**Kick-off: satellite-guided robotic lawn mower**

Owners of large gardens want the lawn kept short without burying a boundary wire. We will build a battery mower that finds its way by RTK satellite positioning and returns to its dock. Plan for 15,000 a year at a factory cost of about €600.

**Work**
- Lawns up to 5,000 m², mown twice a week in daylight.
- Slopes up to 40%. It must hold its place when stopped there.
- Cut at least 200 mm wide. Height adjustable over at least 35 to 50 mm from the keypad or phone.
- At least 1.4 h per charge, at an average draw of 76 W.

**Size and loads**
- No more than 720 × 520 × 320 mm and 14 kg, so that one person can carry it.
- Carrying: 250 N upward on the handle. Collision: 75 N rearward on the bumper. Cutter guard: 50 N sideways at its lower edge.

**Safety and weather**
- EN 50636-2-107 applies. The blades stop within 2 s of a stop command or of being lifted.
- It should notice obstacles before touching them, and notice a bump if it does touch.
- It lives outdoors and gets hosed down: IP25.

**Must fit**
- Our 18 V, 6 Ah pack: 112 × 92 × 53 mm, 0.9 kg, charged at 5 A.
- The existing dock: 28 V, 5 A. It grips two horizontal contacts on the mower's right flank, 82 mm apart and 163 mm above the ground, with their midpoint 260 mm ahead of the rear axle. A magnetic strip marks its position.

**Our shop**
We make garden machines and mould our own plastics. A housing tool may have three side slides at most. Final assembly is by hand with ordinary screwdrivers and keys. Owners change blades and battery themselves.

The designer's answer:

**What the lawn and the slope ask**

I start with area. At 0.41 m/s and a 220 mm cut, the mower covers 0.41 × 0.22 × 3,600 = 325 m² an hour, or about 455 m² in 1.4 h. With 15% overlap, 5,000 m² takes 13 charges. Each takes 1.4 h of mowing and 6 Ah / 5 A = 1.2 h of charging, so 34 h in all. Half a week of 12-hour days gives 42 h. The pack holds 18 × 6 = 108 Wh, and 108 / 76 = 1.42 h. There is no spare energy, and that shapes the cutter.

I allow 12.8 kg. On a 40% slope the pull is 12.8 × 9.81 × 0.371 = 47 N. With two driven wheels of 112 mm radius, each needs 47 / 2 × 0.112 = 2.6 N m.

**Two wheels drive, two follow**

Four driven wheels would grip better, but two more gear motors add 1 kg and a good part of the cost aim, and the tyres would scrub in every turn. I drive and steer with two rear wheels and carry the nose on two castors 340 mm ahead, 280 mm apart. A single castor is cheaper but gives less support across a slope.

Each wheel gets a bought 30 W brushless motor with a 100:1 reducer: 4.5 N m rated, 12 peak, 35 rpm. A die-cast housing carries the axle in two 6901 bearings inside the wheel. The tyre's middle lies only 2 mm outboard of the outer bearing's middle, so the bearings see little overhang.

The wheel is PA6-GF30. Driven directly by the axle's 10 mm hexagon, the nylon would see about 2T/(a²L) = 2 × 12,000 / (5.77² × 13) = 55 MPa at peak torque. A sintered stainless hub, 22 mm across flats, brings that to 2 × 12,000 / (12.7² × 10.6) = 14 MPa. The tyre is EPDM, cured on a keyed rim, because its solid lugs would sink in a thermoplastic.

Each castor is one bent 8 mm stainless rod that serves as stem and axle, which saves a fork. It can drop 10 mm when the mower is lifted. That takes a magnet away from a Hall sensor, so the castor is also the lift switch.

**Cutting on 76 W**

A solid bar blade takes more power than a few thin edges, and this pack has none to spare. I use a disc with six light swinging blades, driven directly at 2,600 rpm: 0.35 N m × 272 rad/s = 95 W rated. That exceeds the average budget, so full load has to be occasional. A belt would allow a smaller motor, but adds losses and a wearing part.

Pivots at 85 mm radius and 25 mm of blade give the 220 mm cut. Three blades hang under the disc and three lie on top, 9 mm higher, where they take tall grass first. The tips stay about 120 mm inside the bumper's sides.

**Raising the head without binding**

The motor, guard and disc move together from 60 down to 30 mm. A 200 rpm gear motor turns an M8 screw through 20:40 gears: 100 rpm × 1.25 mm = 2.1 mm/s. The thread's lead angle is 3.2°, well under its friction angle, so it holds without power. The head only rests on the nut and can ride up over a bump, by 5 mm at the highest cut and 35 at the lowest.

Two guide shafts with ball bushes are the obvious choice. They would stand 116 mm apart in a nylon cover, and 0.2% of swelling is 0.23 mm, enough to jam them. So one shaft carries two ball bushes end to end, and an 8.3 mm slot on a second rod only stops rotation. That also costs less. A soft EPDM bellows seals the moving motor to the floor.

**One dry box**

Tub and lid are PP-GF30, 3 mm thick: stiff enough for the chassis and cheaper than filled nylon. A foam cord of 3.5 mm, squeezed to 2.3, seals the seam under 14 screws. The tub needs three slides, for two drive collars and the tail's screw bosses; the lid needs one. The handle's lower half is part of the tub, so lifting loads don't cross the seal. The battery enters from below, since a hatch in the roof would sit under the rain. A steel strap carries the pack, and a gasketed cover closes the bay.

At this volume moulding tools pay, so nearly every large piece is moulded: ASA where sun falls on the covers, PP for bumper and fenders that must take knocks, PA6-GF30 for disc and motor cover. The motor cup is die-cast A380, which carries heat out of the winding and can be bored for its bearing. Flat steel is stamped and shafts are turned.

**Seeing, touching, stopping**

Two ultrasonic sensors look forward from raised brows. The bumper hangs on four rubber posts, and magnets on its arms pass Hall sensors inside the tub, so sensing a bump needs no hole. The same small Hall board serves both bump points, both castors and the height's home position. A magnetometer finds the dock's strip. The antenna stands on top, clear of the covers, with its receiver inside.

The stop button has two magnets and two channels, each live only while the button is up. A broken lead therefore stops the mower. Either channel brakes all motors, and the main switch opens two seconds later. The wheels' drivers get their control supply from the power latch, not through that switch, so the wheels stay braked on a slope.

That electrical brake alone would let the mower creep, by my estimate 13 mm/s at worst, and switched off it could roll. So a spring-applied brake sits behind each drive motor and grips a disc on the rotor's shaft. It is 20 mm long. Side pods walled off from the middle would leave 2 mm there, so tub and lid run straight across. Without current it holds 0.1 × 100 = 10 N m at the wheel, against 2.6 on the slope. The controller closes both brakes when the wheels stand, and the main switch cuts their current in any case. Each takes 6 W for an instant to release, then 1.5 W at half voltage: together 3 of the 76 W. Switched off, the mower is carried, not pushed.

**Leads and assembly**

Wheel leads rise above the motors and cross inward to the main board. The cutter lead has a free span for the head's travel, and combs on the floor hold the sensor leads. The strip sensor's 3.3 V lead has a five-way plug at the main board, so it can't enter the antenna's 5 V socket. The wheel leads also feed the brakes; their plugs have twelve ways, so they can't enter the cutter's ten-way socket.

The drives enter the tub from the sides; bellows, guides with lead screw, head, lift motor on its bridge and main board follow from above. Then come bumper, castors and the dressed lid. Wheels, antenna, guard, disc and battery go on last. With a 3 mm hex key, owners change the three lower blades in place and take the disc off for the upper three. The battery lies behind a cover and a strap, six screws in all.

**Check against the brief**

- Size: met, about 650 × 470 × 290 mm, within 720 × 520 × 320.
- Mass: 12.8 kg allowed for, against a limit of 14; to be confirmed by weighing the first mower.
- Area: met on paper, 34 of 42 h; turning time and the slower end of each charge are to be tested.
- Run time: 1.42 h on paper at 76 W, 3 of them for the brakes, with nothing in hand for an ageing pack; to be tested. This stays open: I have to ask the buyer whether 1.4 h must hold as the pack ages. If so, it takes a larger pack.
- Slope: torque met, 2.6 of 4.5 N m; if one wheel does all the work in a turn, 5.2 N m for a short time, against 12 peak. Tyre grip on wet grass is to be tested.
- Holding on the slope: torque met, switched on or off; each wheel's brake holds 10 N m against 2.6. Tyre grip on wet grass is to be tested here too.
- Cut: met, 220 mm wide against 200, 30 to 60 mm high against 35 to 50, set by a motor. Setting it from keypad and phone is to be tested with the firmware.
- Handle, 250 N: 62 N for each of four screws if the top takes it all and they share evenly; the bar is to be tested.
- Bumper, 75 N: to be tested on its posts.
- Guard, 50 N: to be tested, and a weak spot. The force acts 130 mm below the bushes' middle, so with their centres 24 mm apart the lower one sees 50 × 130 / 24 + 25 = 296 N. That is above the 274 N it is rated for in running; a knock at standstill may use its higher static rating, which the supplier must confirm before release. If that is below 296 N, the bushes must stand further apart.
- Blade stop in 2 s, obstacle and bump sensing, EN 50636-2-107: to be tested. Lifted by its tail handle, the mower still stands on its castors at first, so there the inertial sensor must stop the blades; the tilt at which it does so, without tripping on a 40% slope, has yet to be worked out.
- IP25: to be tested. The bellows is clamped fully only when the guard is on, so the leak test comes last.
- Pack and dock: met; the bay is at least 92.4 mm wide and 55 high for a pack of 92 × 53, and the contacts lie at the given places, 82 mm apart, 163 mm up and 260 mm ahead of the axle. Charging takes at most 21 V × 5 A = 105 W of the dock's 140.
- Housing slides: met, three and one, where each tool may have three. Hand assembly: met for screws, plugs and push fits; bearings are pressed and castors welded beforehand.
- Cost: not costed; the parts list must be priced against the €600 before tools are ordered. Two drive motors, bent castor stems, a single ball guide and shared Hall boards serve it; the two brakes add to it.

design.py (build123d, millimetres) builds the pieces and their assembly, and ends with product, the parts list, where each made piece names the folder of its shop programs. Its other words: bodies: what moves as one, the first standing still; joins: how the copies of a body hold; joints: a tree, each at 0 in the pose drawn; after: joints that move first; holds_by: the pair that keeps a setting, or hand, or load; lifted: off the floor for this move; stops: copies that meet at the end of a range; couples: gears, screws, belts and cables; rolls: how it runs on the floor; springs: their two ends; cables: drawn only; order: each copy with the way it comes from, and how far; show: about six seconds of the product at work; along: threaded on before the wire is fixed; slings: cloth or cord fast to two bodies; yearly: how many are made in a year; spec: the ratings, loads, sizes and flows of such a product; drives: what moves each axis; tools: tool points with their payload; unit: two parts of one bought reducer or screw. Part 1 of 4:

FILE: design.py
"""RTK robotic lawn mower. X runs forward from the rear axle, Y to the mower's left, Z up from the lawn."""

import functools
import math

from build123d import *


# ---- Mouldings and their screws
WALL = 3  # tub, lid, deck, wheels and other loaded mouldings
SKIN = 2.5  # covers
DRAFT = 1
BOSS_D, PILOT_D, CLEAR_D = 8.4, 3.3, 4.6  # for 4.2 thread-forming screws
SMALL_BOSS_D, SMALL_PILOT_D, SMALL_CLEAR_D = 6.2, 2.3, 3.2  # for 2.9 thread-forming screws
POCKET_D = 10  # room for a screw's head, or for a cover's boss
INSERT_D, INSERT_BOSS_D, INSERT_MOUTH = 5, 10, 1.5  # M4 heat-set inserts
BLADE_INSERT_D = 5.6  # hole of a heavy M4 insert
GROMMET_HOLE_D, SMALL_GROMMET_HOLE_D, OVAL_GROMMET = 12, 8, (9, 19, 2.5)  # each lets its lead's plug through
TIGHT, MOULDED_TIGHT, GLUED = 0.01, 0.09, 0.1  # interference of press fits in metal and in mouldings; play of a glued seat
MAGNET_D, WASHER_T, POST_WASHER_T = 8, 2, 1.6
CONSOLE_GASKET, HATCH_GASKET, ANTENNA_GASKET = (4, 1.5), (4, 3), (143, 151, 1.5)  # foam: width and thickness, or bore, outside and thickness

# ---- Axes
AXLE_Z, WHEEL_Y = 112, 202
CASTOR_X, CASTOR_Y, TRAIL = 340, 140, 20
CUTTER_X = 204
CUT_HIGH, CUT_LOW = 60, 30
FLOAT = 5  # the head rides up over bumps, as far as this above the highest cut

# ---- Housing. Half outlines run from the nose to the tail: (x, y, corner radius)
HOUSING = [(434, 95, 30), (350, 192, 40), (152, 192, 14), (116, 168, 20), (-60, 168, 12), (-60, 100, 8), (-76, 100, 12), (-90, 86, 12)]
RIM_Z, GROOVE_Z, BAND_Z = 150, 144, 141
SEAL_D, SEAL_HIGH, GROOVE_PLAY, LIP = 3.5, 2.3, 0.4, 2  # foam cord, its height when squeezed
TUB_INSET = WALL + GROOVE_PLAY
SHELF_Z, FLOOR_Z, POD_Z, KEEL_Z = 129, 100, 76, 66  # the tub's four levels
KEEL_X = 92
BELLY = [(392, 68, 12), (286, 92, 20), (262, 150, 14), (90, 150, 10), (70, 180, 10), (-120, 180, 5)]
POD_SIDE = [(KEEL_X - 6, POD_Z, 14), (KEEL_X - 4, 160, 0), (-61, 160, 0), (-58, POD_Z, 36)]
STRIP_X, STRIP_Z, STRIP_POCKET = 372, 74, (30, 110, 10)  # pocket of the docking strip's sensor
APRON_X, APRON_Z = (96, 131), 85
SPLASH_X, SPLASH_Z = 192, 112  # the wall runs on below the shelf, ahead of here
LID_SCREWS = [(410, 55, 154), (307, 171, 154), (245, 166, 160), (140, 128, 188), (50, 144, 165), (-42, 144, 150), (-45, 80, 150)]  # z: where tub and lid meet
COMB_X, LANE_Z = (112, 204), 116  # combs on the floor's ribs grip the leads
LANES = {"left castor": (88, 3), "cutter": (100, 5), "left bump": (112, 3), "right bump": (-113, 3), "right castor": (-104, 3), "strip": (-95, 3), "home": (-86, 3)}  # y and diameter
VENT, SNAP_D = (180, 68), 12  # breather under the left brow; it and the antenna's connector snap into holes
SHOULDER_Z, LID_Z, SHOULDER_SLOPE = 168, 217.5, 18
SEAM_X, SEAM_Z = 157, 220  # the top cover's rear edge
FLANK_Z = 155  # the lid's flanks rise at 45 degrees from here
LID_STEP_X, LEDGE_Z = 272, 200
PLINTH = [(86, -60, 6), (160, -60, 6), (160, 60, 6), (131, 88.5, 6), (86, 88.5, 6)]
PEDESTAL, PEDESTAL_Y = [(189, 150, 0), (191, 177, 12), (317, 177, 12), (319, 150, 0)], 192  # behind the charging contacts

# ---- Handle and rear bumper
HANDLE = [(-78, 104, 4), (-118, 104, 12), (-157, 62, 14)]
HANDLE_Z = (141, 154, 168)
GRIP_HOLE_X, GRIP_HOLE = -122, (28, 112, 7)
HANDLE_SCREWS = [(-147, 28), (-112, 78)]
HANDLE_DIMPLES, DIMPLE = [(-108, 71), (-104, 90), (-91, 95)], (8, 0.5)  # diameter and depth
FRAME_X = -99
FRAME_FRONT = [(FRAME_X, 100), (-116, 140), (-116, 205), (-134, 226)]
FRAME_FACE = [(106, 70, 6), (112, 74, 3), (120, 74, 1), (120, 62, 6), (225, 62, 9), (225, 116, 6), (120, 116, 4), (106, 130, 6)]  # (y, z, radius)
FIN_Y = (16, 47, 80)
FIN = [(-100, 72, 0), (-100, 128, 0), (-129, 126, 2), (-135, 119, 2), (-135, 104, 3), (-115, 72, 0)]
FRAME_SCREWS = [(66, 86), (66, 116)]  # (y, z)
PAD_Y, PAD_W = 172.5, 105
PAD_ROWS = [(-134, 62, 116), (-142, 68, 115.6), (-149, 81, 115.3), (-153, 95, 113)]  # (x, bottom, top)
PAD_SCREW_Y, PAD_SCREW_Z, PAD_SCREW_SUNK = 21, 103, 4  # the heads lie sunk in the frame, clear of the tyre

# ---- Hood
CROWN_X, CROWN_Z, CROWN_ALONG, CROWN_ACROSS = 242, 224, 349, 780  # apex and the two radii
HOOD_Z, HOOD_LIP, HOOD_FLANK, HOOD_BLEND = 141, 6, 46, 30
HOOD_EDGE = [(462, 0, 600), (456, 101, 60), (365, 207, 60)]
HOOD_TAIL = [(182, 211, 14), (130, 182, 5), (164, 164, 7), (294, 164, 7), (313.5, 147, 1), (287.5, 55, 6)]
HOOD_RIGHT = [(174, -200, 14), (371, -200, 45), (456, -101, 60)]  # cut back for the dock's arms
HOOD_TABS = [((368, -187), (375, -180)), ((408, -145), (420, -131))]  # ribs that hang below its right edge
HOOD_RIM = 8.4  # depth of the turned-down edge
NOTCH = [(166, 132, 0), (195, 176, 14), (317, 176, 22), (368, 132, 0)]
EYEBROW = [(155, 130, 0), (191, 184, 20), (320, 184, 28), (382, 130, 0)]
HOOD_SCREWS = [(372, 92, 176), (176, 173, 163)]  # z: floor of the lid's well
RAIN_X, RAIN_Y, RAIN_Z, RAIN_OVAL = 222, 183, 160, (26, 20, 9)
RAIN_PIN_PITCH, RAIN_SCREW_X, RAIN_LEAD = 6, -5, (4, -1.5)

# ---- Top cover and console
BROW_Z, BROW_IN_Y, BROW_OUT_Y, BROW_FOOT = 241, 60, 111, (144, 203)
BROW_FRONT = [(282, 55, BROW_Z), (296, BROW_OUT_Y, BROW_Z), (311, 146, 203)]
COVER = [(325, 144.5, 1), (187, 144.5, 4), (SEAM_X, 128, 2)]
TRAY_X, TRAY_Z = (222.7, 285), 225
COVER_SCREWS = [(205, 86), (246, 90)]
SONAR_Y, SONAR_Z, SONAR_OVAL, SONAR_D = 85, 227.5, (36, 17, 8), 14
SONAR_LEAD = (260, 89)
CONSOLE_X, CONSOLE, CONSOLE_Z = 157.5, (129, 106, 8), 227
CONSOLE_SCREWS = [(104, 42), (213, 44)]
KEYPAD_X, KEYPAD, KEYPAD_T = 168, (83, 76, 7), 0.6
KEY_X, KEY_PITCH, KEY = 148.5, 16.5, (11, 12, 2.5)
SCREEN_X, SCREEN, PANE, PANE_T = 191, (27, 62, 1), (31, 66, 3), 1
TAIL_X, TAIL_SLOT = 165, (6, 17, 2)  # the keypad's tail and its plug pass console and display board here
STOP_X, STOP, STOP_Z, STOP_TRAVEL = 246.5, (41, 80, 14), 239, 3
STOP_GUIDE_Y, STOP_GUIDE_Z = 11, (221, 233)  # foot of the button's sleeves and tip of the lid's pins
STOP_MAGNET_Y, STOP_MAGNET_Z = 26, 220.8  # a magnet near each end answers a press on any edge
POWER_X, POWER_Y, POWER, POWER_Z = 114, 70.5, (39, 29, 7), 228
DISPLAY_BOARD_Z, DISPLAY_BOARD = 205, (160, 120, 4)
DISPLAY_AT = (180, 18)
DISPLAY_SCREWS = [(116, -22), (132, 68), (226, -34), (226, 68)]

# ---- Deck and antenna
DECK_Z = 224
DECK_FRONT = [(150, 75, 3), (133, 93, 3), (71, 93, 1)]
DECK_REAR = [(76, 92, 1), (42, 99, 10), (-68, 99, 4), (-97, 60, 4)]
DECK_KNEE, DECK_TAIL = (-58, 218), (-97, 195)  # (x, z)
DECK_CHAMFER = [(84, 222), (100, 201)]  # (y, z)
TROUGH, TROUGH_Z = [(56, 58, 3), (-26, 58, 3), (-48, 44, 3), (-120, 44, 0)], 202
FLUTES = [[(70, 68), (70, 75), (-32, 75), (-52, 61), (-110, 61), (-110, 54), (-50, 54), (-30, 68)], [(-44, 76), (-54, 67), (-110, 67), (-110, 76)]]
FLUTE_DEEP = 1.2
DECK_DIMPLE, DECK_DIMPLE_D = (-82, 13), 5
DECK_SCREWS, DECK_SCREW_Z = [(40, 76), (-22, 79)], 202
DECK_NOSE_SCREW = (143, 66, 215)  # draws the deck down on the power button's sealing flange
ANTENNA_X, ANTENNA_Z, CAP_R, CAP_Z = -5, 290, 87.5, (259, 271, 276)
NECK = [(55.5, 208), (56, 224), (73, 262)]  # (radius, z)
SOCKET_R, SOCKET_Z, LOCK_R, LOCK_T = 36, 189, 63, 5
ANTENNA_LEAD, CONNECTOR_TAIL, DRAIN = (-14, -16), 8, (8, 14)
CONNECTOR_FLAT, SPIGOT_KEY = 5.2, (2.4, 3)  # flats clock the connector's halves; a key (width, height) clocks the antenna before they meet
AERIAL, AERIAL_Y = (80, 15, 0.2), 14  # the modem's antenna, on the neck's floor
NECK_POST_R, CAP_SCREW_R, RECEIVER_Z = 45, 79, 248

# ---- Fenders
FENDER_X, FENDER_Z, FENDER_R, FENDER_RIM = 8, 247, 117, 8  # crest and radius of the blade
FENDER = [(-10, 163, 4), (97, 163, 4), (97, 198, 5), (60, 217, 14), (-10, 217, 5)]
FENDER_LEG_X = 20
FENDER_FOOT, FENDER_FOOT_Z = [(-13, 123, 6), (48, 123, 6), (48, 165, 0), (25, 165, 0), (22, 161.5, 0), (-13, 161.5, 4)], 194
FENDER_SCREWS = [(35.5, 135), (-3, 135), (-3, 152)]

# ---- Front bumper
BUMPER = [(493, 0, 600), (488, 97, 45), (386, 228, 85), (60, 235, 0)]
BUMPER_Z = (54, 104, 114, 131)  # lower edge, seam, shoulder, crest
BUMPER_DRAFT, BUMPER_CREST, BUMPER_WIDE = 2, 25, 29
BUMPER_LEDGE = (330, 54)  # closes the gap to the tub ahead of this x, so far inward
BUMPER_TAIL = [(130, 81), (153, 113), (183, 131)]  # (x, z)
BUMPER_FACET = [(190, 231.5, 81), (130, 222, 81), (130, 234, 68)]
SKIRT_SIDE = [(202, 40, 0), (203, 81, 8), (228, BUMPER_Z[1], 14), (520, BUMPER_Z[1], 0), (520, 40, 0)]
SKIRT_MOUTH = [(410, 40, 0), (434, 88, 16), (520, 88, 0), (520, 40, 0)]
SIGN_X, SIGN_Z, SIGN, SIGN_DEEP = 298, 68, (162, 22, 4), 0.6  # sunk field of the warning signs, on the left
TEETH, TOOTH_Z = [(0, 493), (45, 490.5), (92, 486), (135, 459.5)], 56  # (y, x of the wall there)
BUMPER_SCREWS = [(212, 215), (318, 213), (420, 158), (472, 68)]
POSTS, POST_D, POST_H = [(165, 174), (393, 109)], 20, 25  # rubber posts
BUMP_SENSOR, BUMP_MAGNET_Z, RING_MAGNET, SOFT_WASHER_T = (288, 150), SHELF_Z - 10, (4, 15, 5), 0.5  # a ring magnet is screwed to a post on each arm
BUMP_OFFSET, BUMP_ANGLE = 14.5, 55  # each sensor lies behind and inside its magnet, where it reads a push from ahead or aside but not a bounce

# ---- Charging contacts
CONTACT_X, CONTACT_PITCH, CONTACT_Z = 254, 82, 163
CARRIER, NOSE, NOSE_OUT = (122, 24, 10), (37, 21, 9), 21
CONTACT_T, CONTACT_OUT = 1.2, 31
TANG_W, TANG_L, TANG_X, CARRIER_SCREW_X = 9.5, 12, 5, -7
ROOT_W, ROOT_Z, ROOT_HOLES, ROOT_HOLE_D = 14, 14, [(-3.5, 17.5), (3.5, 17.5)], 2.5  # the contact's root is moulded in
CARRIER_GASKET, CARRIER_WINDOW, CARRIER_RECESS = (119, 21, 8.5), (28, 12, 5), 1.7
CARRIER_GASKET_T = 2.5

# ---- Wheel, along its axle from the tyre's middle
TYRE_R, TREAD_R, LUG_R, TYRE_W, FACE_R, RIM_R = 100, 103, 112, 52, 89, 96
LUGS, LUG_ROWS = 13, (23, -6.5)
LUG_TOP_D, LUG_TAPER = 10, 21
RIM_KEYS, RIM_KEY = 10, (3, 1)  # ribs on the rim key the tyre: width and height
SPOKES, FACE_RISE, DISH_R, DISH_DEEP, CAP_D = 5, 6, (68, 76.5), 7, 38
SPOKE_FORK, SPOKE_TIP, SPOKE_W, SPOKE_FLANK = 31, (82, 10.5), 3.6, 22
SPOKE_PAD, SPOKE_PAD_Z = [(84, 4.6, 0), (27, 11, 8), (10, 0, 0)], 27  # the raised tongue inside each split spoke
HUB_Z, HEX_AF, CAP_GRIP = (10, 21), 10, 0.45
DRIVER_AF, DRIVER_NOSE_D, DRIVER_EASE, DRIVER_TIGHT, WHEEL_WASHER = 22, 16, 0.4, 0.08, (5.3, 20, 1.5)  # the steel hub between axle and wheel

# ---- Drive unit, along the axle from the reducer's face
DRIVE_Y = 183
DRIVE_D, REDUCER_L, DRIVE_MOTOR_L, RATIO, REDUCER_SCREW_R = 42, 35, 19, 100, 18.5
BRAKE_D, BRAKE_L, BRAKE_DISC_D = 32, 20, 22  # the spring-applied brake behind each drive motor
DRIVE_SCREWS, FLANGE_Z, FLANGE = (66, 38), -5, (84, 62, 9)
COLLAR_D, COLLAR_BORE, ORING_CORD = 52, 44, 2.5
MOTOR_PLUG, MOTOR_SOCKET_R = (20.4, 6.2, 12), 14  # the motor's socket lies sunk in its side, so that it passes the collar
AXLE_D, AXLE_ENDS, AXLE_JOURNAL, AXLE_COLLAR, AXLE_COLLAR_D, AXLE_TAP = 12, (-9, 42), (0, 29), (7, 14), 15, (11, 14)
BARREL_D, BARREL_L, AXLE_BEARING_D, AXLE_BEARING_Z, SHAFT_SEAL_D = 29.6, 28, 24 - TIGHT, (1, 14), 22

# ---- Castor
ROLLER_R, ROLLER_W, ROLLER_HUB = 40, 56, 16
ROLLER_PLAY = 0.6  # at each end of the hub, which swells in wet grass
STEM_D, STEM_BEND_R, STEM_THREADS = 8, 12, (13, 12)
DROP = 10  # a castor falls so far when the mower is lifted, and takes its magnet away from a Hall sensor
STEM = [(0, 0, 155), (0, 0, 86), (0, 41, 75), (-TRAIL, 41, ROLLER_R), (-TRAIL, -28, ROLLER_R)]
TOWER_Z, TOWER_D, SWIVEL_BOSS_D, COLLAR, COLLAR_BORE_D = (105, 133), 28.5, 15.4, (12, 6), 8.1
BUSH, BUSH_FLANGE_T = (STEM_D, 7.5, 15), 1  # bore, length and flange
TOWER_TOP, TOWER_MOUTH_D, TOWER_CAP = 159, 23, (28, 12, 2)  # a rubber cap (bore, depth, wall) shuts each tower over its nut
CASTOR_SENSOR_Z = 164

# ---- Cutter head, at the highest cut
CUT_D, BLADE_R, DISC_R = 220, 85, 94
BLADE_T, BLADE_W, BLADE_HEEL, BLADE_HOLE, BLADE_BEVEL = 0.6, 18, 11, 6.5, 16
SHOULDER_D, SHOULDER_L, BLADE_SCREW_L, BLADE_SCREW_NECK, BLADE_SCREW_SOCKET = 6, 1.2, 6, (3.55, 0.7), (3, 2)
BLADE_SCREW_SECTION = [(SHOULDER_D / 2, 0), (SHOULDER_D / 2, SHOULDER_L), (5, SHOULDER_L), (5, 2.8), (3.8, 3.8), (0, 3.8)]  # shoulder and head
DISC_BOSS_Z = (CUT_HIGH + SHOULDER_L, CUT_HIGH + SHOULDER_L + 8)
DISC_HUB_Z, DISC_SCREW_R = 75, 14
HUB_ROWS = [(18, 72), (38, DISC_HUB_Z), (18, 83), (15, 92), (15, 95)]  # (diameter, from z)
SPINDLE_ROWS = [(10, 73), (14, 103), (12, 114), (8, 150), (8, 157)]
KEY_Z, KEY_W, KEY_DEEP, KEYSEAT_W, KEYWAY_W, KEYWAY_R = (78, 90), 3, 1.8, 2.98, 3.04, 6.4
HUB_BORE, SPINDLE_TAP = 10.02, (12, 15)
SHIELD_Z, SHIELD_EDGE_Z, SHIELD_SCREW_R, SHIELD_TAP = 88, 44, 22.5, (8.2, 10.5)
SHIELD = [(320, 62, 10), (268, 108, 20), (262, 158, 8), (96, 158, 4)]
SHIELD_SECTION = [(130, 84, 8), (148, 56, 8), (149, 30, 0)]  # (y, z, radius)
SHIELD_BOSS_R, SHIELD_RIB_Z, SHIELD_RIBS = (33, 40), 94, [(15, 104), (45, 116), (75, 128)]  # ribs of one quarter: angle and length
CUP_Z, CUP_D, CUP_SCREW_R = (91, 156), 66, 40
STATOR_D, STATOR_BORE, STATOR_Z, STATOR_L = 60, 35, 114, 25
LOWER_BEARING_D, LOWER_BEARING_Z = 25.98, 95  # stays tight in the warm cup, and locates the spindle; its C3 play allows for the fit
UPPER_BEARING_D, END_FLOAT = 22.04, 0.8  # the upper bearing slides in its seat, against a wave washer
SPIGOT_D, BUSH_SEAT_D = STATOR_D - 0.05, 10
BELLOWS_R, BELLOWS_TOP, BELLOWS_T = (35.5, 43.5), 124, 1.1
BELLOWS_LIP, LIP_GAP = 2, 1.5  # free and clamped

# ---- Height drive, from the spindle's axis
SEAT_Z, SEAT_SCREW, SEAT_SCREW_Z = FLOOR_Z + WALL + LIP_GAP, 48, 116
GUIDE_X, GUIDE_Y, GUIDE_Z, PILLAR = -16, 58, (148, 198), (-76, 30)
BALL_BUSH, GUIDE_BORE, GUIDE_BOSS_D = (8, 15, 24), 14.96, 21  # two ball bushes on the right-hand shaft guide the head
GUIDE_LIP_Z, GUIDE_LIP_D = GUIDE_Z[1] - 2 * BALL_BUSH[2], 11  # they stand end to end on a lip at the foot of their bore
GUIDE_SLOT, GUIDE_SLOT_Z = (8.3, 11, 3), 164  # a slot on the left-hand rod only keeps it from turning
SHAFT_TOP = GUIDE_Z[1] + FLOAT
SEAT = [(76, 24, 10), (58, 60, 10), (GUIDE_X, 72, 20), (-58, 60, 10), (-88, 40, 10)]
ROD_D, ROD_TAP, ROD_EASE = 8, (10, 13), 0.9
ROD_FOOT, SOCKET_TOP, ROD_BORE, REAMED = 110, 117, 8.02, 6.4
BRIDGE_Z, BRIDGE_T = 186, 2.5
STAY_X, STAY_W, STAY_BEND_R = -36, 20, 2.5  # a cranked tongue of the bridge holds the guide shaft's top
BRIDGE = [(STAY_X - 3, STAY_W / 2 - GUIDE_Y, 1), (STAY_X - 3, -20, 10), (GUIDE_X + 10, 40, 10), (GUIDE_X + 10, 68, 8), (-34, 68, 8), (-102, 32, 10), (-102, -32, 10), (STAY_X - 10, -STAY_W / 2 - GUIDE_Y, 10)]
SCREW_X, LEAD, NUT_D, NUT_Z = -54, 1.25, 13.4, (142, CUP_Z[1])
THRUST_Z = NUT_Z[0] + CUT_LOW - CUT_HIGH  # the screw's shoulder stands here, and the nut stops here
MODULE, PINION_TEETH, GEAR_TEETH, GEAR_Z, GEAR_W = 1, 20, 40, 191, 4
PINION_BORE, PINION_FLAT, PINION_HUB_D, PINION_L = 3.92, 1.46, 9, 7
LIFT_MOTOR_X = SCREW_X - MODULE * (PINION_TEETH + GEAR_TEETH) / 2
LIFT_SCREW_PITCH = 17
LEAD_SCREW_ROWS = [(6, 105.5), (8, THRUST_Z), (6, BRIDGE_Z - 1.2), (6, 198)]
HOME_X, HOME_Z, CUTTER_LEAD = 56, 116, (21, 0)

# ---- Battery bay and boards
BAY_X, BAY, BAY_Z = 4, (130.4, 94.4, 8), 121
PACK_X, PACK, PACK_H = -4, (112, 92, 8), 53
PACK_PAD, PACK_PAD_T, PACK_PAD_PITCH = (20, 70, 3), 3, 64  # foam between pack and roof
STRAP_SCREW_Y, STRAP_T = 55, 1.5
HATCH, HATCH_SCREWS, HATCH_SEAL, HATCH_GAP = (166, 170, 14), (142, 152), (150, 136, 14), 1.9
PACK_SOCKET_X = 62
BOARD_T = 1.6
MAIN_X, MAIN_Z, MAIN_BOARD = -10, 132, (126, 132, 4)
MAIN_HOLES = [(x, y) for x in (-45, 0, 45) for y in (-41, 41)]
HALL_BOARD, HALL_SCREW_PITCH, HALL_STAND, HALL_SENSOR_Y = (48, 20, 2), 40, 6, 5.5
PLUG_SIZES = {"PH2": (5.9, 4.5, 8), "PH3": (7.9, 4.5, 8), "PH4": (9.9, 4.5, 8), "PH5": (11.9, 4.5, 8), "PH6": (13.9, 4.5, 8), "PH10": (21.9, 4.5, 8), "VH2": (7.9, 8.5, 16.5), "XT60": (15.6, 8.2, 24), "MF12": (21.6, 7.4, 17.6), "MF10": (18.6, 7.4, 17.6)}
# Sockets: kind, x and y from the board's middle, angle, 1 on top or -1 underneath
MAIN_SOCKETS = {"battery": ("XT60", 57, -7, 90, 1), "charge": ("VH2", 56, -22, 90, 1), "thermistor": ("PH2", 57, -33, 90, 1), "left wheel": ("MF12", 28, 58, 0, 1), "right wheel": ("MF12", 28, -58, 180, 1), "cutter": ("MF10", 55, 17.5, -90, 1), "lift": ("PH6", 8, 60, 0, 1),
                "left bump": ("PH3", -6, 60, 0, 1), "right bump": ("PH3", 10, -60, 0, 1), "strip": ("PH5", -2, -60, 0, 1), "home": ("PH3", -14, -60, 0, 1), "display": ("PH10", -24, 60, 0, 1), "antenna": ("PH4", -9, 0, 90, 1),
                "left castor": ("PH3", -42, 60, 0, 1), "right castor": ("PH3", -26, -60, 0, 1)}
DISPLAY_SOCKETS = {"main": ("PH10", 20, 55, 0, -1), "left sonar": ("PH4", 66, 52, 0, -1), "right sonar": ("PH4", 66, -52, 0, -1), "rain": ("PH2", 66, 36, 0, -1), "keypad": ("PH6", 11, -18, 90, -1)}
RECEIVER_SOCKET, AERIAL_SOCKET = ("PH4", 6, -37, 0, 1), (-10, -38)
HALL_SOCKET, STRIP_SOCKET = ("PH3", 0, -5.5, 0, 1), ("PH4", 0, -5.5, 0, 1)


# ---- Drafted bodies. An outline is a list of corners (x, y, radius).
def tan(degrees):
    return math.tan(math.radians(degrees))


def both(half):
    """A half outline, or half a pattern, with its mirror image across the middle."""
    return [*half, *((p[0], -p[1], *p[2:]) for p in reversed(half) if p[1])]


def pad(size, x=0, y=0):
    """The outline of a rounded rectangle (length, width, radius)."""
    length, width, r = size
    return [(x + i * length / 2, y + j * width / 2, r) for i, j in ((1, 1), (-1, 1), (-1, -1), (1, -1))]


def grid(size, x=0, y=0):
    return [p[:2] for p in pad((*size, 0), x, y)]


def circle_of(radius, count, start=0, x=0):
    return [(x + radius * math.cos(a := math.radians(start + 360 * k / count)), radius * math.sin(a)) for k in range(count)]


def contour(corners, z, inset=0):
    """Lines and arcs round an outline at height z, moved inward by inset."""
    at = [Vector(c[0], c[1], z) for c in corners]
    hand = math.copysign(1, sum(a.cross(b).Z for a, b in zip(at, at[1:] + at[:1])))
    turns = []
    for k, c in enumerate(corners):
        u, v = (at[k] - at[k - 1]).normalized(), (at[(k + 1) % len(at)] - at[k]).normalized()
        inward = (Vector(-u.Y, u.X) + Vector(-v.Y, v.X)) * (hand / (1 + u.dot(v)))
        bend, tip = math.atan2(u.cross(v).Z, u.dot(v)), at[k] + inward * inset
        convex = math.copysign(1, bend * hand)
        r = max(c[2] - inset * convex, 0.5) if len(c) > 2 and c[2] else 0
        reach = r * math.tan(abs(bend) / 2)
        turns.append((tip - u * reach, tip + (inward - inward.normalized()) * (r * convex), tip + v * reach, r))
    edges = []
    for k, (start, middle, end, r) in enumerate(turns):
        edges.append(Edge.make_line(turns[k - 1][2], start))
        if r:
            edges.append(Edge.make_three_point_arc(start, middle, end))
    return edges


def wall_between(low, high):
    """The plane, cone or ruled face from an edge of one level to the same edge of the next."""
    a, b, c, d = low @ 0, low @ 1, high @ 1, high @ 0
    if low.geom_type == GeomType.LINE and (b - a).normalized().cross((c - d).normalized()).length < 1e-8:
        return Face(Wire.make_polygon([a, b, c, d]))
    if low.geom_type == GeomType.CIRCLE and (low.arc_center - high.arc_center).cross(Vector(0, 0, 1)).length < 1e-6:
        return Face.revolve(Edge.make_line(a, d), math.degrees(low.length / low.radius), Axis(low.arc_center, (a - low.arc_center).cross(low % 0)))
    return Face.make_surface_from_curves(low, high)


def tiers(corners, *levels):
    """A solid through levels (z, inset) of one outline; a level may bring its own outline as a third item."""
    rings = [contour(level[2] if len(level) > 2 else corners, *level[:2]) for level in levels]
    walls = [wall_between(a, b) for low, high in zip(rings, rings[1:]) for a, b in zip(low, high)]
    return Solid(Shell([Face(Wire(rings[0])), *walls, Face(Wire(rings[-1]))]))


def prism(corners, z0, z1, inset=0, draft=DRAFT):
    """An outline at z0, drawn to z1 and narrowing by the draft (widening, if that is negative)."""
    return tiers(corners, (z0, inset), (z1, inset + abs(z1 - z0) * tan(draft)))


def across(side, y0, y1, inset=0, draft=0):
    """A side view's outline (x, z), drawn from y0 to y1."""
    return Plane.XZ * prism(side, -y0, -y1, inset, draft)


def lengthwise(section, x0, x1, inset=0, draft=0):
    """A cross section's outline (y, z), drawn from x0 to x1."""
    return Plane.YZ * prism(section, x0, x1, inset, draft)


def cone(x, y, z0, z1, d, draft=0):
    """A round boss or hole of diameter d at z0, narrowing toward z1 by the draft."""
    base, high = Plane((x, y, z0), x_dir=(1, 0, 0), z_dir=(0, 0, z1 - z0)), abs(z1 - z0)
    return Solid.make_cone(d / 2, d / 2 - high * tan(draft), high, base) if draft else Solid.make_cylinder(d / 2, high, base)


def block(x, y, z):
    return Solid.make_box(abs(x[1] - x[0]), abs(y[1] - y[0]), abs(z[1] - z[0]), Plane((min(x), min(y), min(z))))


def rib(a, b, root, tip, thick=1.6, draft=0.5):
    """A rib from a to b in plan; thick is at its tip."""
    a, b = Vector(*a), Vector(*b)
    side = Vector(0, 0, 1).cross(b - a).normalized() * (thick / 2)
    return prism([(p.X, p.Y) for p in (a - side, b - side, b + side, a + side)], tip, root, 0, -draft)


def facets(planes, inset=0):
    """The convex body behind planes (point, outward normal), each moved in by inset."""
    solid = block((-300, 600), (-400, 400), (-100, 400))
    for point, normal in planes:
        solid = solid.split(Plane(Vector(point) - Vector(normal).normalized() * inset, z_dir=normal), keep=Keep.BOTTOM)
    return solid


def through(a, b, c):
    """The plane through three points, facing up."""
    normal = (Vector(b) - Vector(a)).cross(Vector(c) - Vector(a)).normalized()
    return a, normal * math.copysign(1, normal.Z)


def slope_x(a, b):
    """The plane through two points (x, z) of the side view."""
    return through((a[0], 0, a[1]), (b[0], 0, b[1]), (a[0], 1, a[1]))


def slope_y(a, b):
    """The plane through two points (y, z) of a cross section."""
    return through((0, *a), (0, *b), (1, *a))


def paired(*planes):
    """Planes of the left side, with those of the right."""
    return [(Vector(p[0], s * p[1], p[2]), Vector(n.X, s * n.Y, n.Z)) for p, n in planes for s in (1, -1)]


def flipped(solid):
    return solid.mirror(Plane.XZ)


def turned(section, inset=0):
    """A body of revolution about Z from its half section (radius, z, corner radius)."""
    return Solid.revolve(Plane.XZ * Face(Wire(contour(section, 0, inset))), 360, Axis.Z)


def stepped(rows, ease=0.5):
    """The half section of a shaft from rows (diameter, from z), with a chamfer at each end."""
    steps = [(d / 2, z) for (d, z0), (_, z1) in zip(rows, rows[1:]) for z in (z0, z1)]
    (r0, z0), (r1, z1) = steps[0], steps[-1]
    return [(0, z0), (r0 - ease, z0), (r0, z0 + ease), *steps[1:-1], (r1, z1 - ease), (r1 - ease, z1), (0, z1)]


def pilot(x, y, z0, z1, d=PILOT_D):
    """A cored hole for a thread-forming screw that enters at z0."""
    return cone(x, y, z0, z1, d + 0.1, 0.5)


def pilots(places, room, deep=14, d=PILOT_D):
    """Screw holes that rise from places (x, y, z), cored on as far as the room inside a cover."""
    return [*(pilot(x, y, z, z + deep, d) for x, y, z in places), *(room & pilot(x, y, z, z + 60, d) for x, y, z in places)]


def hexagon(flats, x=0):
    return circle_of(flats / math.sqrt(3), 6, 0, x)


# ---- Outer bodies of the covers; w moves every face inward, which gives the room inside
def crown(w):
    """The hood's doubly curved top."""
    major = CROWN_ACROSS - CROWN_ALONG
    arc = Edge.make_circle(CROWN_ALONG - w, Plane((CROWN_X, 0, CROWN_Z - CROWN_ALONG), x_dir=(1, 0, 0), z_dir=(0, -1, 0)), 35, 145)
    axis = Axis((0, 0, CROWN_Z - CROWN_ALONG - major), (1, 0, 0))
    return Solid.revolve(Face(Wire([arc, Edge.make_line(arc @ 1, arc @ 0)])).rotate(axis, -25), 50, axis)


def hood_flanks(w):
    edge, z, w = both([*HOOD_EDGE, (60, 213, 0)]), HOOD_Z + HOOD_LIP, w / math.sin(math.radians(HOOD_FLANK))
    edge = [(x, y, r and r + 10) for x, y, r in edge]
    return tiers(edge, (z - 12 * tan(HOOD_FLANK), w - 12), (z + (66 - w) * tan(HOOD_FLANK), 66), (260, 66))


@functools.cache
def hood_dome(w):
    with BuildPart() as dome:
        add(hood_flanks(w))
        add(crown(w), mode=Mode.INTERSECT)
        top = dome.faces().filter_by(GeomType.TORUS).sort_by(SortBy.AREA)[-1]
        fillet([e for e in top.edges() if e.bounding_box().max.X > 200], HOOD_BLEND - w)
    return dome.part


def hood_body(w):
    plan = [*HOOD_EDGE, *HOOD_TAIL, *both(HOOD_TAIL[1:])[len(HOOD_TAIL) - 1:], *HOOD_RIGHT]
    with BuildPart() as hood:
        add(hood_dome(w))
        add(across(EYEBROW, -160, -215, w, 3))
        add(prism(plan, HOOD_Z - bool(w), 240, w), mode=Mode.INTERSECT)
        add(prism(pad(RAIN_OVAL, RAIN_X, RAIN_Y), RAIN_Z - 10, 200, -0.5 - w, -2), mode=Mode.SUBTRACT)
    return hood.part


@functools.cache
def lid_body(w):
    nose, corner = HOUSING[0][:2], HOUSING[1][:2]
    inward = Vector(nose[1] - corner[1], corner[0] - nose[0]).normalized()
    flanks = paired(slope_y((corner[1], FLANK_Z), (corner[1] - 10, FLANK_Z + 10)), through((*nose, FLANK_Z), (*corner, FLANK_Z), Vector(*nose, FLANK_Z + 10) + inward * 10))
    foot, knee = (SEAM_X - (SEAM_Z - z) / tan(SHOULDER_SLOPE) for z in (SHOULDER_Z, LID_Z))
    with BuildPart() as roof:
        add(across([(-120, 100), (LID_STEP_X + 6, 100), (LID_STEP_X, LID_Z), (knee, LID_Z, 0), (foot, SHOULDER_Z, 60), (-120, SHOULDER_Z)], -220, 220, w))
        add(crown(4 + w) & block((CROWN_X, 480), (-220, 220), (110, LID_Z - w)))
        add(facets(flanks, w), mode=Mode.INTERSECT)
        ledge = prism(both(COVER), LEDGE_Z - w, 240, -0.4 - w, -DRAFT) - facets(paired(slope_y((104, LID_Z), (116, LEDGE_Z))), w)
        add(ledge, mode=Mode.SUBTRACT)
        add(prism(PLINTH, LID_Z - w, 150, w, -DRAFT))
        add(across(PEDESTAL, -150, -PEDESTAL_Y - 2, w))
        add(prism(pad((34, 40, 8), RAIN_X, RAIN_Y + 8), RAIN_Z - w, 200, -w, -2), mode=Mode.SUBTRACT)
        add(prism(both(HOUSING), GROOVE_Z + SEAL_HIGH - bool(w), 240, w), mode=Mode.INTERSECT)
    return roof.part


def cover_body(w):
    rear = slope_x((SEAM_X, SEAM_Z), (SEAM_X + 10, SEAM_Z + 10 * tan(SHOULDER_SLOPE)))
    brow = facets([((0, 0, BROW_Z), (0, 0, 1)), rear, slope_y((BROW_OUT_Y, BROW_Z), BROW_FOOT), slope_y((BROW_IN_Y, BROW_Z), (CONSOLE[1] / 2 + 0.6, 216)), through(*BROW_FRONT)], w)
    brow &= prism(both(COVER), LEDGE_Z - bool(w), 250, w + 0.15)
    brow = brow.fillet(90 - w, [e for e in brow.edges().filter_by(Axis.Y) if e.center().Z > BROW_Z - w - 0.1 and e.center().X < STOP_X])
    with BuildPart() as cover:
        add([brow, flipped(brow)])
        add(prism([(TRAY_X[0] - 2 * w, -62), (TRAY_X[1], -62), (TRAY_X[1], 62), (TRAY_X[0] - 2 * w, 62)], 210, TRAY_Z - w, w))
    return cover.part


def deck_body(w):
    (x, z), corner, tail = DECK_KNEE, DECK_REAR[2][:2], DECK_REAR[3][:2]
    tops = [slope_x((DECK_FRONT[2][0], DECK_Z - 1), DECK_KNEE), slope_x(DECK_KNEE, DECK_TAIL)]
    sides = paired(slope_y(*DECK_CHAMFER), through((*corner, DECK_TAIL[1] + 2), (*tail, DECK_TAIL[1]), (x, 76, z)))
    with BuildPart() as deck:
        add(prism(both([(DECK_REAR[0][0] + 2 * w, *DECK_REAR[0][1:]), *DECK_REAR[1:]]), SHOULDER_Z + 0.3 - bool(w), 230, w))
        add(facets(tops + sides, w), mode=Mode.INTERSECT)
        add(prism(both(DECK_FRONT), 180, DECK_Z - w, w))
        add(tiers(both(TROUGH), (TROUGH_Z - w, -w), (232, -w, both([(TROUGH[0][0] + 18, TROUGH[0][1] + 3, 3), *((a, b + 3, r) for a, b, r in TROUGH[1:])]))), mode=Mode.SUBTRACT)
    return deck.part


def bumper_outside(w):
    low, _, shoulder, crest = BUMPER_Z
    lean = tan(BUMPER_DRAFT)
    a, b, c = BUMPER_TAIL
    tail = [slope_x((a[0] - 0.6, low), a), slope_x(a, b), slope_x(b, c)]
    p, q, r = BUMPER_FACET
    scoop = facets([(at, -n) for at, n in (through(p, q, (q[0], q[1] - 1.2, q[2] + 33)), through(p, q, r))], -w)
    knee = w * tan(25)
    with BuildPart() as ring:
        add(tiers(both(BUMPER), (low - bool(w), w), (shoulder - knee, w + (shoulder - low) * lean), (crest - w, BUMPER_CREST + knee)))
        add(facets(tail, w), mode=Mode.INTERSECT)
        add([scoop, flipped(scoop)], mode=Mode.SUBTRACT)
    return ring.part


def bumper_opening(w):
    return prism(both(BUMPER), BUMPER_Z[3] + 1, 40, BUMPER_WIDE - w)


def handle_body(z0, z1, w, edge):
    """One half of the handle, from the seam z0 to its back z1."""
    way = math.copysign(1, z1 - z0)
    levels = lambda s: [(z0 - way * bool(w), s * w), (z1 - way * (edge + w / 2), s * (w + 0.3)), (z1 - way * w, s * (w + edge - w / 2))]
    with BuildPart() as half:
        add(tiers(both(HANDLE), *levels(1)))
        add(tiers(pad(GRIP_HOLE, GRIP_HOLE_X), *levels(-1)), mode=Mode.SUBTRACT)
    return half.part


def tub_body(w):
    with BuildPart() as tub:
        add(block((-150, 500), (-220, 220), (SHELF_Z + w, 170)))
        add(prism(both(BELLY), FLOOR_Z + w, 160, w, -3))
        add(across(POD_SIDE, -190, 190, w) - block((-100, 100), (-108, 108), (0, 200)))
        add(prism([(KEEL_X - 2, 112, 10), (-120, 112, 0), (-120, -112, 0), (KEEL_X - 2, -112, 10)], KEEL_Z + w, 160, w, -2))
        add(prism(pad(STRIP_POCKET, STRIP_X), STRIP_Z + w, 120, w - WALL, -2))
        add(prism(both(HOUSING), RIM_Z + bool(w), 50, TUB_INSET + w), mode=Mode.INTERSECT)
        add(prism(pad(BAY, BAY_X), KEEL_Z, BAY_Z + w, -w), mode=Mode.SUBTRACT)
    return tub.part


def sonar_place(side):
    """On a brow's front face, Z looking out."""
    point, normal = through(*BROW_FRONT)
    x = point[0] - (normal.Y * (SONAR_Y - point[1]) + normal.Z * (SONAR_Z - point[2])) / normal.X
    out = Vector(normal.X, side * normal.Y, normal.Z)
    return Plane((x, side * SONAR_Y, SONAR_Z), x_dir=Vector(0, 0, 1).cross(out), z_dir=out).location


def sensor_place(x, y, z, angle):
    """The place of a Hall board whose sensor lies at x, y."""
    return Pos(x, y, z) * Rot(0, 0, angle) * Pos(0, -HALL_SENSOR_Y, 0)


def drive_place(side, y=DRIVE_Y):
    """On the rear axle, Z pointing outward."""
    return Location((0, side * y, AXLE_Z), (-90 * side, 0, 0))


CARRIER_PLACE = Location((CONTACT_X, -PEDESTAL_Y, CONTACT_Z), (90, 0, 0))
NOSES = (-CONTACT_PITCH / 2, CONTACT_PITCH / 2)
REARWARD = Plane((0, 0, 0), x_dir=(0, -1, 0), z_dir=(-1, 0, 0))
BUMP_HALL = Vector(*BUMP_SENSOR) - Vector(BUMP_OFFSET, 0).rotate(Axis.Z, BUMP_ANGLE)
SENSORS = {**{f"{hand} bump": sensor_place(BUMP_HALL.X, s * BUMP_HALL.Y, SHELF_Z + WALL + HALL_STAND, 90) for hand, s in (("left", 1), ("right", -1))},
           "home": sensor_place(CUTTER_X + HOME_X, 0, HOME_Z, 90),
           **{f"{hand} castor": sensor_place(CASTOR_X, s * CASTOR_Y, CASTOR_SENSOR_Z, 45 * s - 90) for hand, s in (("left", 1), ("right", -1))},
           "strip": Pos(STRIP_X, 0, STRIP_Z + WALL + HALL_STAND) * Rot(0, 0, 90)}
MAIN_SCREWS = [(MAIN_X + x, y, MAIN_Z) for x, y in MAIN_HOLES]
HALL_HOLES = grid((HALL_SCREW_PITCH, 0))[:2]
HALL_SCREWS = {name: [tuple((place * Pos(*hole)).position) for hole in HALL_HOLES] for name, place in SENSORS.items()}
LID_LEADS = [*((*p, LID_Z) for p in both([SONAR_LEAD])), (ANTENNA_X + ANTENNA_LEAD[0], ANTENNA_LEAD[1], SHOULDER_Z), (RAIN_X + RAIN_LEAD[0], RAIN_Y + RAIN_LEAD[1], RAIN_Z)]

# ---- Housing
def tub_blank():
    """The tub without what its three slides form."""
    seat_screws, hatch = grid((2 * SEAT_SCREW, 2 * SEAT_SCREW), CUTTER_X), [*grid(HATCH_SCREWS, BAY_X), *both([(0, STRAP_SCREW_Y)])]
    floor, shelf = FLOOR_Z + WALL, SHELF_Z + WALL
    stands, masts = ([p for name in names for p in HALL_SCREWS[name]] for names in (("left bump", "right bump", "strip"), ("left castor", "right castor")))
    with BuildPart() as room:
        add(tub_body(WALL))
        add([cone(x, y, z, 50, POCKET_D + 2 * SKIN, -0.5) for x, y, z in both(LID_SCREWS)], mode=Mode.SUBTRACT)
        add([cone(x, y, SEAT_SCREW_Z, FLOOR_Z, BOSS_D, -DRAFT) for x, y in seat_screws], mode=Mode.SUBTRACT)
        add([cone(x, y, KEEL_Z + 13, KEEL_Z, INSERT_BOSS_D, -DRAFT) for x, y in hatch], mode=Mode.SUBTRACT)
        add([cone(x, y, MAIN_Z, BAY_Z + 1, SMALL_BOSS_D, -DRAFT) for x, y, _ in MAIN_SCREWS], mode=Mode.SUBTRACT)
        add([cone(x, y, z, z - HALL_STAND - 1, SMALL_BOSS_D, -DRAFT) for x, y, z in stands], mode=Mode.SUBTRACT)
        add([rib((x, s * 82), (x, s * 156), FLOOR_Z, floor + 5) for x in (112, 168, 204, 240) for s in (1, -1)], mode=Mode.SUBTRACT)
        add([rib((x, -100), (x, 100), FLOOR_Z, floor + 5) for x in (100, 300, 330)], mode=Mode.SUBTRACT)
        for x in COMB_X:
            slots = [prism(pad((6, d - 0.2, 0), x, y), LANE_Z - d / 2, LANE_Z + 5, 0, -0.5) for y, d in LANES.values()]
            add([rib((x, s * 81), (x, s * 119), FLOOR_Z, LANE_Z + 4, 2) - slots for s in (1, -1)], mode=Mode.SUBTRACT)
        add([rib((x, s * 48.5), (x, s * 99), KEEL_Z, floor, 1.4) for x in (-22, 18) for s in (1, -1)], mode=Mode.SUBTRACT)
    with BuildPart() as tray:
        add(handle_body(HANDLE_Z[1], HANDLE_Z[0], WALL, 2.4))
        add(prism(both(HOUSING), 130, 160, -GROOVE_PLAY - WALL - 0.3), mode=Mode.SUBTRACT)
        add([cone(x, y, HANDLE_Z[1] + 2, 130, POCKET_D + 2 * WALL + 0.6, -0.5) for x, y in both(HANDLE_SCREWS)], mode=Mode.SUBTRACT)
    with BuildPart() as tub:
        add(tub_body(0))
        band = prism(both(HOUSING), RIM_Z, BAND_Z, -GROOVE_PLAY - LIP - 0.4)
        apron = prism(both(HOUSING), BAND_Z, APRON_Z, -GROOVE_PLAY - LIP - 0.4 + (RIM_Z - BAND_Z) * tan(DRAFT)) - prism(both(HOUSING), BAND_Z, APRON_Z, 0.6, -0.5)
        add([band, *(apron & across([(APRON_X[0], BAND_Z), (APRON_X[1], BAND_Z), (APRON_X[1] - 2, APRON_Z, 5), (APRON_X[0] + 2, APRON_Z, 5)], -200, 200)).solids()])
        splash = prism(both(HOUSING), RIM_Z, SPLASH_Z, TUB_INSET) - prism(both(HOUSING), SHELF_Z, SPLASH_Z, TUB_INSET + 2.8, -0.5)
        add(splash & across([(SPLASH_X, SHELF_Z), (460, SHELF_Z), (460, SPLASH_Z), (SPLASH_X + 12, SPLASH_Z)], -200, 200))
        add(handle_body(HANDLE_Z[1], HANDLE_Z[0], 0, 2.4) - [prism(outline, RIM_Z, 160, -GROOVE_PLAY - 0.2, -DRAFT) for outline in (both(HOUSING), pad((20, 240, 0), HANDLE[0][0] + 6))])
        add([cone(x, y, z, RIM_Z, POCKET_D + 2 * SKIN, -0.5) for x, y, z in both(LID_SCREWS) if z > RIM_Z])
        add([room.part, tray.part], mode=Mode.SUBTRACT)
        add([rib((PACK_X + PACK[0] / 2 + 0.7, y), (BAY_X + BAY[0] / 2 + 1, y), BAY_Z + 1, KEEL_Z + 12) for y in (-25, 25)])
        add(prism(both(HOUSING), GROOVE_Z, 160, -GROOVE_PLAY, -DRAFT) - prism(both(HOUSING), GROOVE_Z, 160, TUB_INSET), mode=Mode.SUBTRACT)
        for x, y in both([(CASTOR_X, CASTOR_Y)]):
            add([cone(x, y, TOWER_Z[0], SHELF_Z + 1, SWIVEL_BOSS_D, -0.5), cone(x, y, shelf, TOWER_Z[1], SWIVEL_BOSS_D, DRAFT)])
            add(cone(x, y, TOWER_TOP, shelf - 1, TOWER_D - 0.22, -0.5) - cone(x, y, TOWER_TOP, shelf - 1, TOWER_MOUTH_D, 0.5))
            gusset = across([(6, TOWER_Z[0] + 2), (10, TOWER_Z[0] + 2), (22, SHELF_Z + 1), (6, SHELF_Z + 1)], -3, 3) & rib((0, 0), (30, 0), SHELF_Z + 1, TOWER_Z[0], 1.8)
            add([Pos(x, y) * Rot(0, 0, 90 * k) * gusset for k in range(4)])
            add([cone(x, y, TOWER_Z[0], TOWER_Z[0] + 7, BUSH_SEAT_D), cone(x, y, TOWER_Z[1], TOWER_Z[1] - 7, BUSH_SEAT_D), cone(x, y, TOWER_Z[1] - 7, TOWER_Z[0], 9.4, 0.5)], mode=Mode.SUBTRACT)
        meets = [*both(LID_SCREWS), *((x, y, HANDLE_Z[1]) for x, y in both(HANDLE_SCREWS))]
        add([cone(x, y, z - WALL, 50, POCKET_D + (x < FRAME_X), -0.5) for x, y, z in meets], mode=Mode.SUBTRACT)
        add([cone(x, y, z, z - WALL, CLEAR_D) for x, y, z in meets], mode=Mode.SUBTRACT)
        add([cone(x, y, SEAT_SCREW_Z, floor, PILOT_D) for x, y in seat_screws], mode=Mode.SUBTRACT)
        add([cone(x, y, KEEL_Z, KEEL_Z + 10.5, INSERT_D) for x, y in hatch], mode=Mode.SUBTRACT)
        add([cone(x, y, z, shelf - 1, SMALL_BOSS_D, -DRAFT) for x, y, z in masts])
        add([cone(x, y, SHELF_Z, z - 10, 3.6, 0.5) for x, y, z in masts], mode=Mode.SUBTRACT)
        add([cone(x, y, z, z - deep, SMALL_PILOT_D) for places, deep in ((stands + masts, 7.2), (MAIN_SCREWS, 8.8)) for x, y, z in places], mode=Mode.SUBTRACT)
        add([cone(x, y, SHELF_Z, shelf, 6.6) for x, y in both(POSTS)], mode=Mode.SUBTRACT)
        add(cone(CUTTER_X, 0, FLOOR_Z, floor, 2 * BELLOWS_R[1] - 2), mode=Mode.SUBTRACT)
        add(prism(pad((8.4, 16, 1), PACK_SOCKET_X), BAY_Z, BAY_Z + WALL, 0, 0), mode=Mode.SUBTRACT)
    return tub.part


def pod_collar():
    """Collar and screw bosses of a drive unit, on its axis."""
    root = HOUSING[3][1] - TUB_INSET - 2 - DRIVE_Y
    with BuildPart() as collar:
        add(cone(0, 0, -0.8 * ORING_CORD, root, COLLAR_D - 0.6, -0.5))
        add([cone(x, y, FLANGE_Z, root, 9.8, -DRAFT) for x, y in grid(DRIVE_SCREWS)])
        add([rib((0.64 * x, 0.64 * y), (0.92 * x, 0.92 * y), root, FLANGE_Z - 2, 2) for x, y in grid(DRIVE_SCREWS)])
        add([cone(x, y, FLANGE_Z, FLANGE_Z - 13.4, 3.8) for x, y in grid(DRIVE_SCREWS)], mode=Mode.SUBTRACT)
    return collar.part


def pod_bore():
    return cone(0, 0, -23, 30, COLLAR_BORE, -0.5)


def tail_bosses():
    root = -HOUSING[-1][0] - TUB_INSET - 2.5
    places = [(s * y, z) for y, z in FRAME_SCREWS for s in (1, -1)]
    return [REARWARD * (cone(y, z, -FRAME_X, root, BOSS_D + 0.6, -DRAFT) - cone(y, z, -FRAME_X, -FRAME_X - 11.5, PILOT_D)) for y, z in places]


def make_tub():
    with BuildPart() as tub:
        add(tub_blank())
        add([*(drive_place(s) * pod_collar() for s in (1, -1)), *tail_bosses()])
        add([drive_place(s) * pod_bore() for s in (1, -1)], mode=Mode.SUBTRACT)
    return tub.part


def lid_blank():
    """The lid without the holes that its slide forms."""
    wells, towers, under = both(HOOD_SCREWS), both(DECK_SCREWS), LID_Z - WALL
    fender_screws, (*nose, nose_z) = both(FENDER_SCREWS), DECK_NOSE_SCREW
    with BuildPart() as room:
        add(lid_body(WALL))
        add([cone(x, y, DECK_SCREW_Z - WALL, 155, POCKET_D, -DRAFT) for x, y in towers])
        add([cone(x, y, z - WALL, 215, POCKET_D + 2 * SKIN, -DRAFT) for x, y, z in wells], mode=Mode.SUBTRACT)
        add(cone(*nose, nose_z - WALL, LID_Z, SMALL_BOSS_D + 1 + 2 * SKIN, -DRAFT), mode=Mode.SUBTRACT)
        add([cone(x, y, z, LID_Z, BOSS_D, -0.5) for x, y, z in both(LID_SCREWS)], mode=Mode.SUBTRACT)
        add([cone(x, y, DISPLAY_BOARD_Z + BOARD_T, LID_Z, SMALL_BOSS_D, -DRAFT) for x, y in DISPLAY_SCREWS], mode=Mode.SUBTRACT)
        add([rib((x, -92), (x, 92), SHOULDER_Z, SHOULDER_Z - WALL - 6) for x in (-66, -34)], mode=Mode.SUBTRACT)
        add([rib((x, -110), (x, 110), 214, z) for x, z in ((305, 196), (345, 184))], mode=Mode.SUBTRACT)
    with BuildPart() as lid:
        add(lid_body(0))
        add([cone(x, y, DECK_SCREW_Z, 160, POCKET_D + 2 * SKIN, -DRAFT) for x, y in towers])
        add([cone(x, y, FENDER_FOOT_Z - WALL, 160, BOSS_D, -DRAFT) for x, y in fender_screws])
        add([cone(STOP_X, s * STOP_GUIDE_Y, STOP_GUIDE_Z[1], LID_Z, 3.8, -0.5) for s in (1, -1)])
        add(room.part, mode=Mode.SUBTRACT)
        add([cone(x, y, z, 220, POCKET_D, -DRAFT) for x, y, z in wells] + [cone(*DECK_NOSE_SCREW, 220, SMALL_BOSS_D + 1, -DRAFT)], mode=Mode.SUBTRACT)
        seats = [*wells, *((x, y, DECK_SCREW_Z) for x, y in towers), *((x, y, LID_Z) for x, y in both(COVER_SCREWS))]
        add([cone(x, y, z, z - WALL, CLEAR_D) for x, y, z in seats], mode=Mode.SUBTRACT)
        add([cone(x, y, z, z - WALL, SMALL_CLEAR_D) for x, y, z in (*((*p, LID_Z) for p in both(CONSOLE_SCREWS)), DECK_NOSE_SCREW, (RAIN_X + RAIN_SCREW_X, RAIN_Y - 2, RAIN_Z))], mode=Mode.SUBTRACT)
        add(pilots(both(LID_SCREWS), lid_body(WALL)), mode=Mode.SUBTRACT)
        add([pilot(x, y, FENDER_FOOT_Z - WALL, FENDER_FOOT_Z - WALL - (12 if x > 0 else 20)) for x, y in fender_screws], mode=Mode.SUBTRACT)
        add([cone(x, y, DISPLAY_BOARD_Z + BOARD_T, under + 0.8, SMALL_PILOT_D) for x, y in DISPLAY_SCREWS], mode=Mode.SUBTRACT)
        add([cone(x, y, z, z - WALL, GROMMET_HOLE_D) for x, y, z in LID_LEADS[:3]], mode=Mode.SUBTRACT)
        add([cone(*LID_LEADS[3], RAIN_Z - WALL, SMALL_GROMMET_HOLE_D), cone(POWER_X, POWER_Y, LID_Z, under, 10), cone(*VENT, LID_Z, under, SNAP_D + 0.1)], mode=Mode.SUBTRACT)
        add(prism(pad((51, 74, 3), 184.5), LID_Z, under, 0, 0), mode=Mode.SUBTRACT)  # for the LCD and the keypad's tail
    return lid.part


def contact_seat():
    """Flat seat of the contact carrier."""
    return CARRIER_PLACE * prism(pad(CARRIER), 0, -2, 0, 0)


def contact_holes():
    holes = [prism(pad((TANG_W + 3, 5.4, 1), x + TANG_X), -5, 30, 0, -0.5) for x in NOSES] + [cone(x + CARRIER_SCREW_X, 0, -5, 30, SMALL_CLEAR_D, -0.5) for x in NOSES]
    return [CARRIER_PLACE * hole for hole in holes]


def make_lid():
    with BuildPart() as lid:
        add(lid_blank())
        add(contact_seat())
        add(contact_holes(), mode=Mode.SUBTRACT)
    return lid.part


def make_housing_seal():
    path = Wire(contour(both(HOUSING), SEAL_HIGH / 2, WALL / 2))
    with BuildPart() as seal:
        with BuildSketch(Plane(path @ 0, z_dir=path % 0)):
            Circle(SEAL_D / 2)
        sweep(path=path)
    return seal.part


def make_handle_top():
    with BuildPart() as room:
        add(handle_body(HANDLE_Z[1], HANDLE_Z[2], WALL, 3.5))
        add(prism(both(HOUSING), 150, 170, -1 - WALL, -DRAFT), mode=Mode.SUBTRACT)
        add([cone(x, y, HANDLE_Z[1] - 1, HANDLE_Z[2], BOSS_D, -DRAFT) for x, y in both(HANDLE_SCREWS)], mode=Mode.SUBTRACT)
    with BuildPart() as top:
        add(handle_body(HANDLE_Z[1], HANDLE_Z[2], 0, 3.5))
        add([prism(both(HOUSING), 150, 170, -0.8, -DRAFT), room.part], mode=Mode.SUBTRACT)
        add([pilot(x, y, HANDLE_Z[1], HANDLE_Z[2] - WALL) for x, y in both(HANDLE_SCREWS)], mode=Mode.SUBTRACT)
        add([cone(x, y, HANDLE_Z[2], HANDLE_Z[2] - DIMPLE[1], DIMPLE[0], 10) for x, y in both(HANDLE_DIMPLES)], mode=Mode.SUBTRACT)
    return top.part


# ---- Covers
def make_hood():
    with BuildPart() as room:
        add(hood_body(SKIN))
        add(hood_flanks(HOOD_RIM) & crown(3.6))
        add([cone(x, y, z, 220, BOSS_D, -DRAFT) for x, y, z in both(HOOD_SCREWS)], mode=Mode.SUBTRACT)
    with BuildPart() as hood:
        add(hood_body(0))
        add([room.part, across(NOTCH, -192, -220)], mode=Mode.SUBTRACT)
        add(Pos(0, 0, 0.3) * lid_body(0) - [cone(x, y, z - 1, 230, POCKET_D) for x, y, z in both(HOOD_SCREWS)], mode=Mode.SUBTRACT)
        add([rib(a, b, 180, HOOD_Z - 6) & hood_dome(1) for a, b in HOOD_TABS])
        add(pilots(both(HOOD_SCREWS), hood_dome(SKIN)), mode=Mode.SUBTRACT)
    return hood.part


def top_cover_blank():
    """The top cover without the sensors' openings."""
    with BuildPart() as room:
        add(cover_body(SKIN))
        add([cone(x, y, LID_Z, 245, BOSS_D, -DRAFT) for x, y in both(COVER_SCREWS)], mode=Mode.SUBTRACT)
    with BuildPart() as cover:
        add(cover_body(0))
        add([room.part, lid_body(0)], mode=Mode.SUBTRACT)
        add(prism(pad(STOP, STOP_X), TRAY_Z - SKIN - 1, TRAY_Z + 1, -0.4, 0), mode=Mode.SUBTRACT)
        add([pilot(x, y, LID_Z, LID_Z + (14 if x < TRAY_X[0] else 20)) for x, y in both(COVER_SCREWS)], mode=Mode.SUBTRACT)
    return cover.part


def sonar_opening(side):
    """Drawn along X, the way its slide leaves; the rubber sleeve takes up the slant."""
    return Solid.extrude(Pos(-1.6, 0, 0) * sonar_place(side) * Face(Wire(contour(pad(SONAR_OVAL), -SKIN / 2, -0.1))), (120, 0, 0))


def make_top_cover():
    with BuildPart() as cover:
        add(top_cover_blank())
        add([sonar_opening(s) for s in (1, -1)], mode=Mode.SUBTRACT)
    return cover.part


def keyed(z0, z1, d, flat):
    """A round body or hole with a flat toward +X."""
    return cone(0, 0, z0, z1, d) & block((-d, flat), (-d, d), (z0, z1))


def connector_hole(z0, z1):
    return Pos(*ANTENNA_LEAD) * keyed(z0, z1, SNAP_D + 0.1, CONNECTOR_FLAT + 0.05)
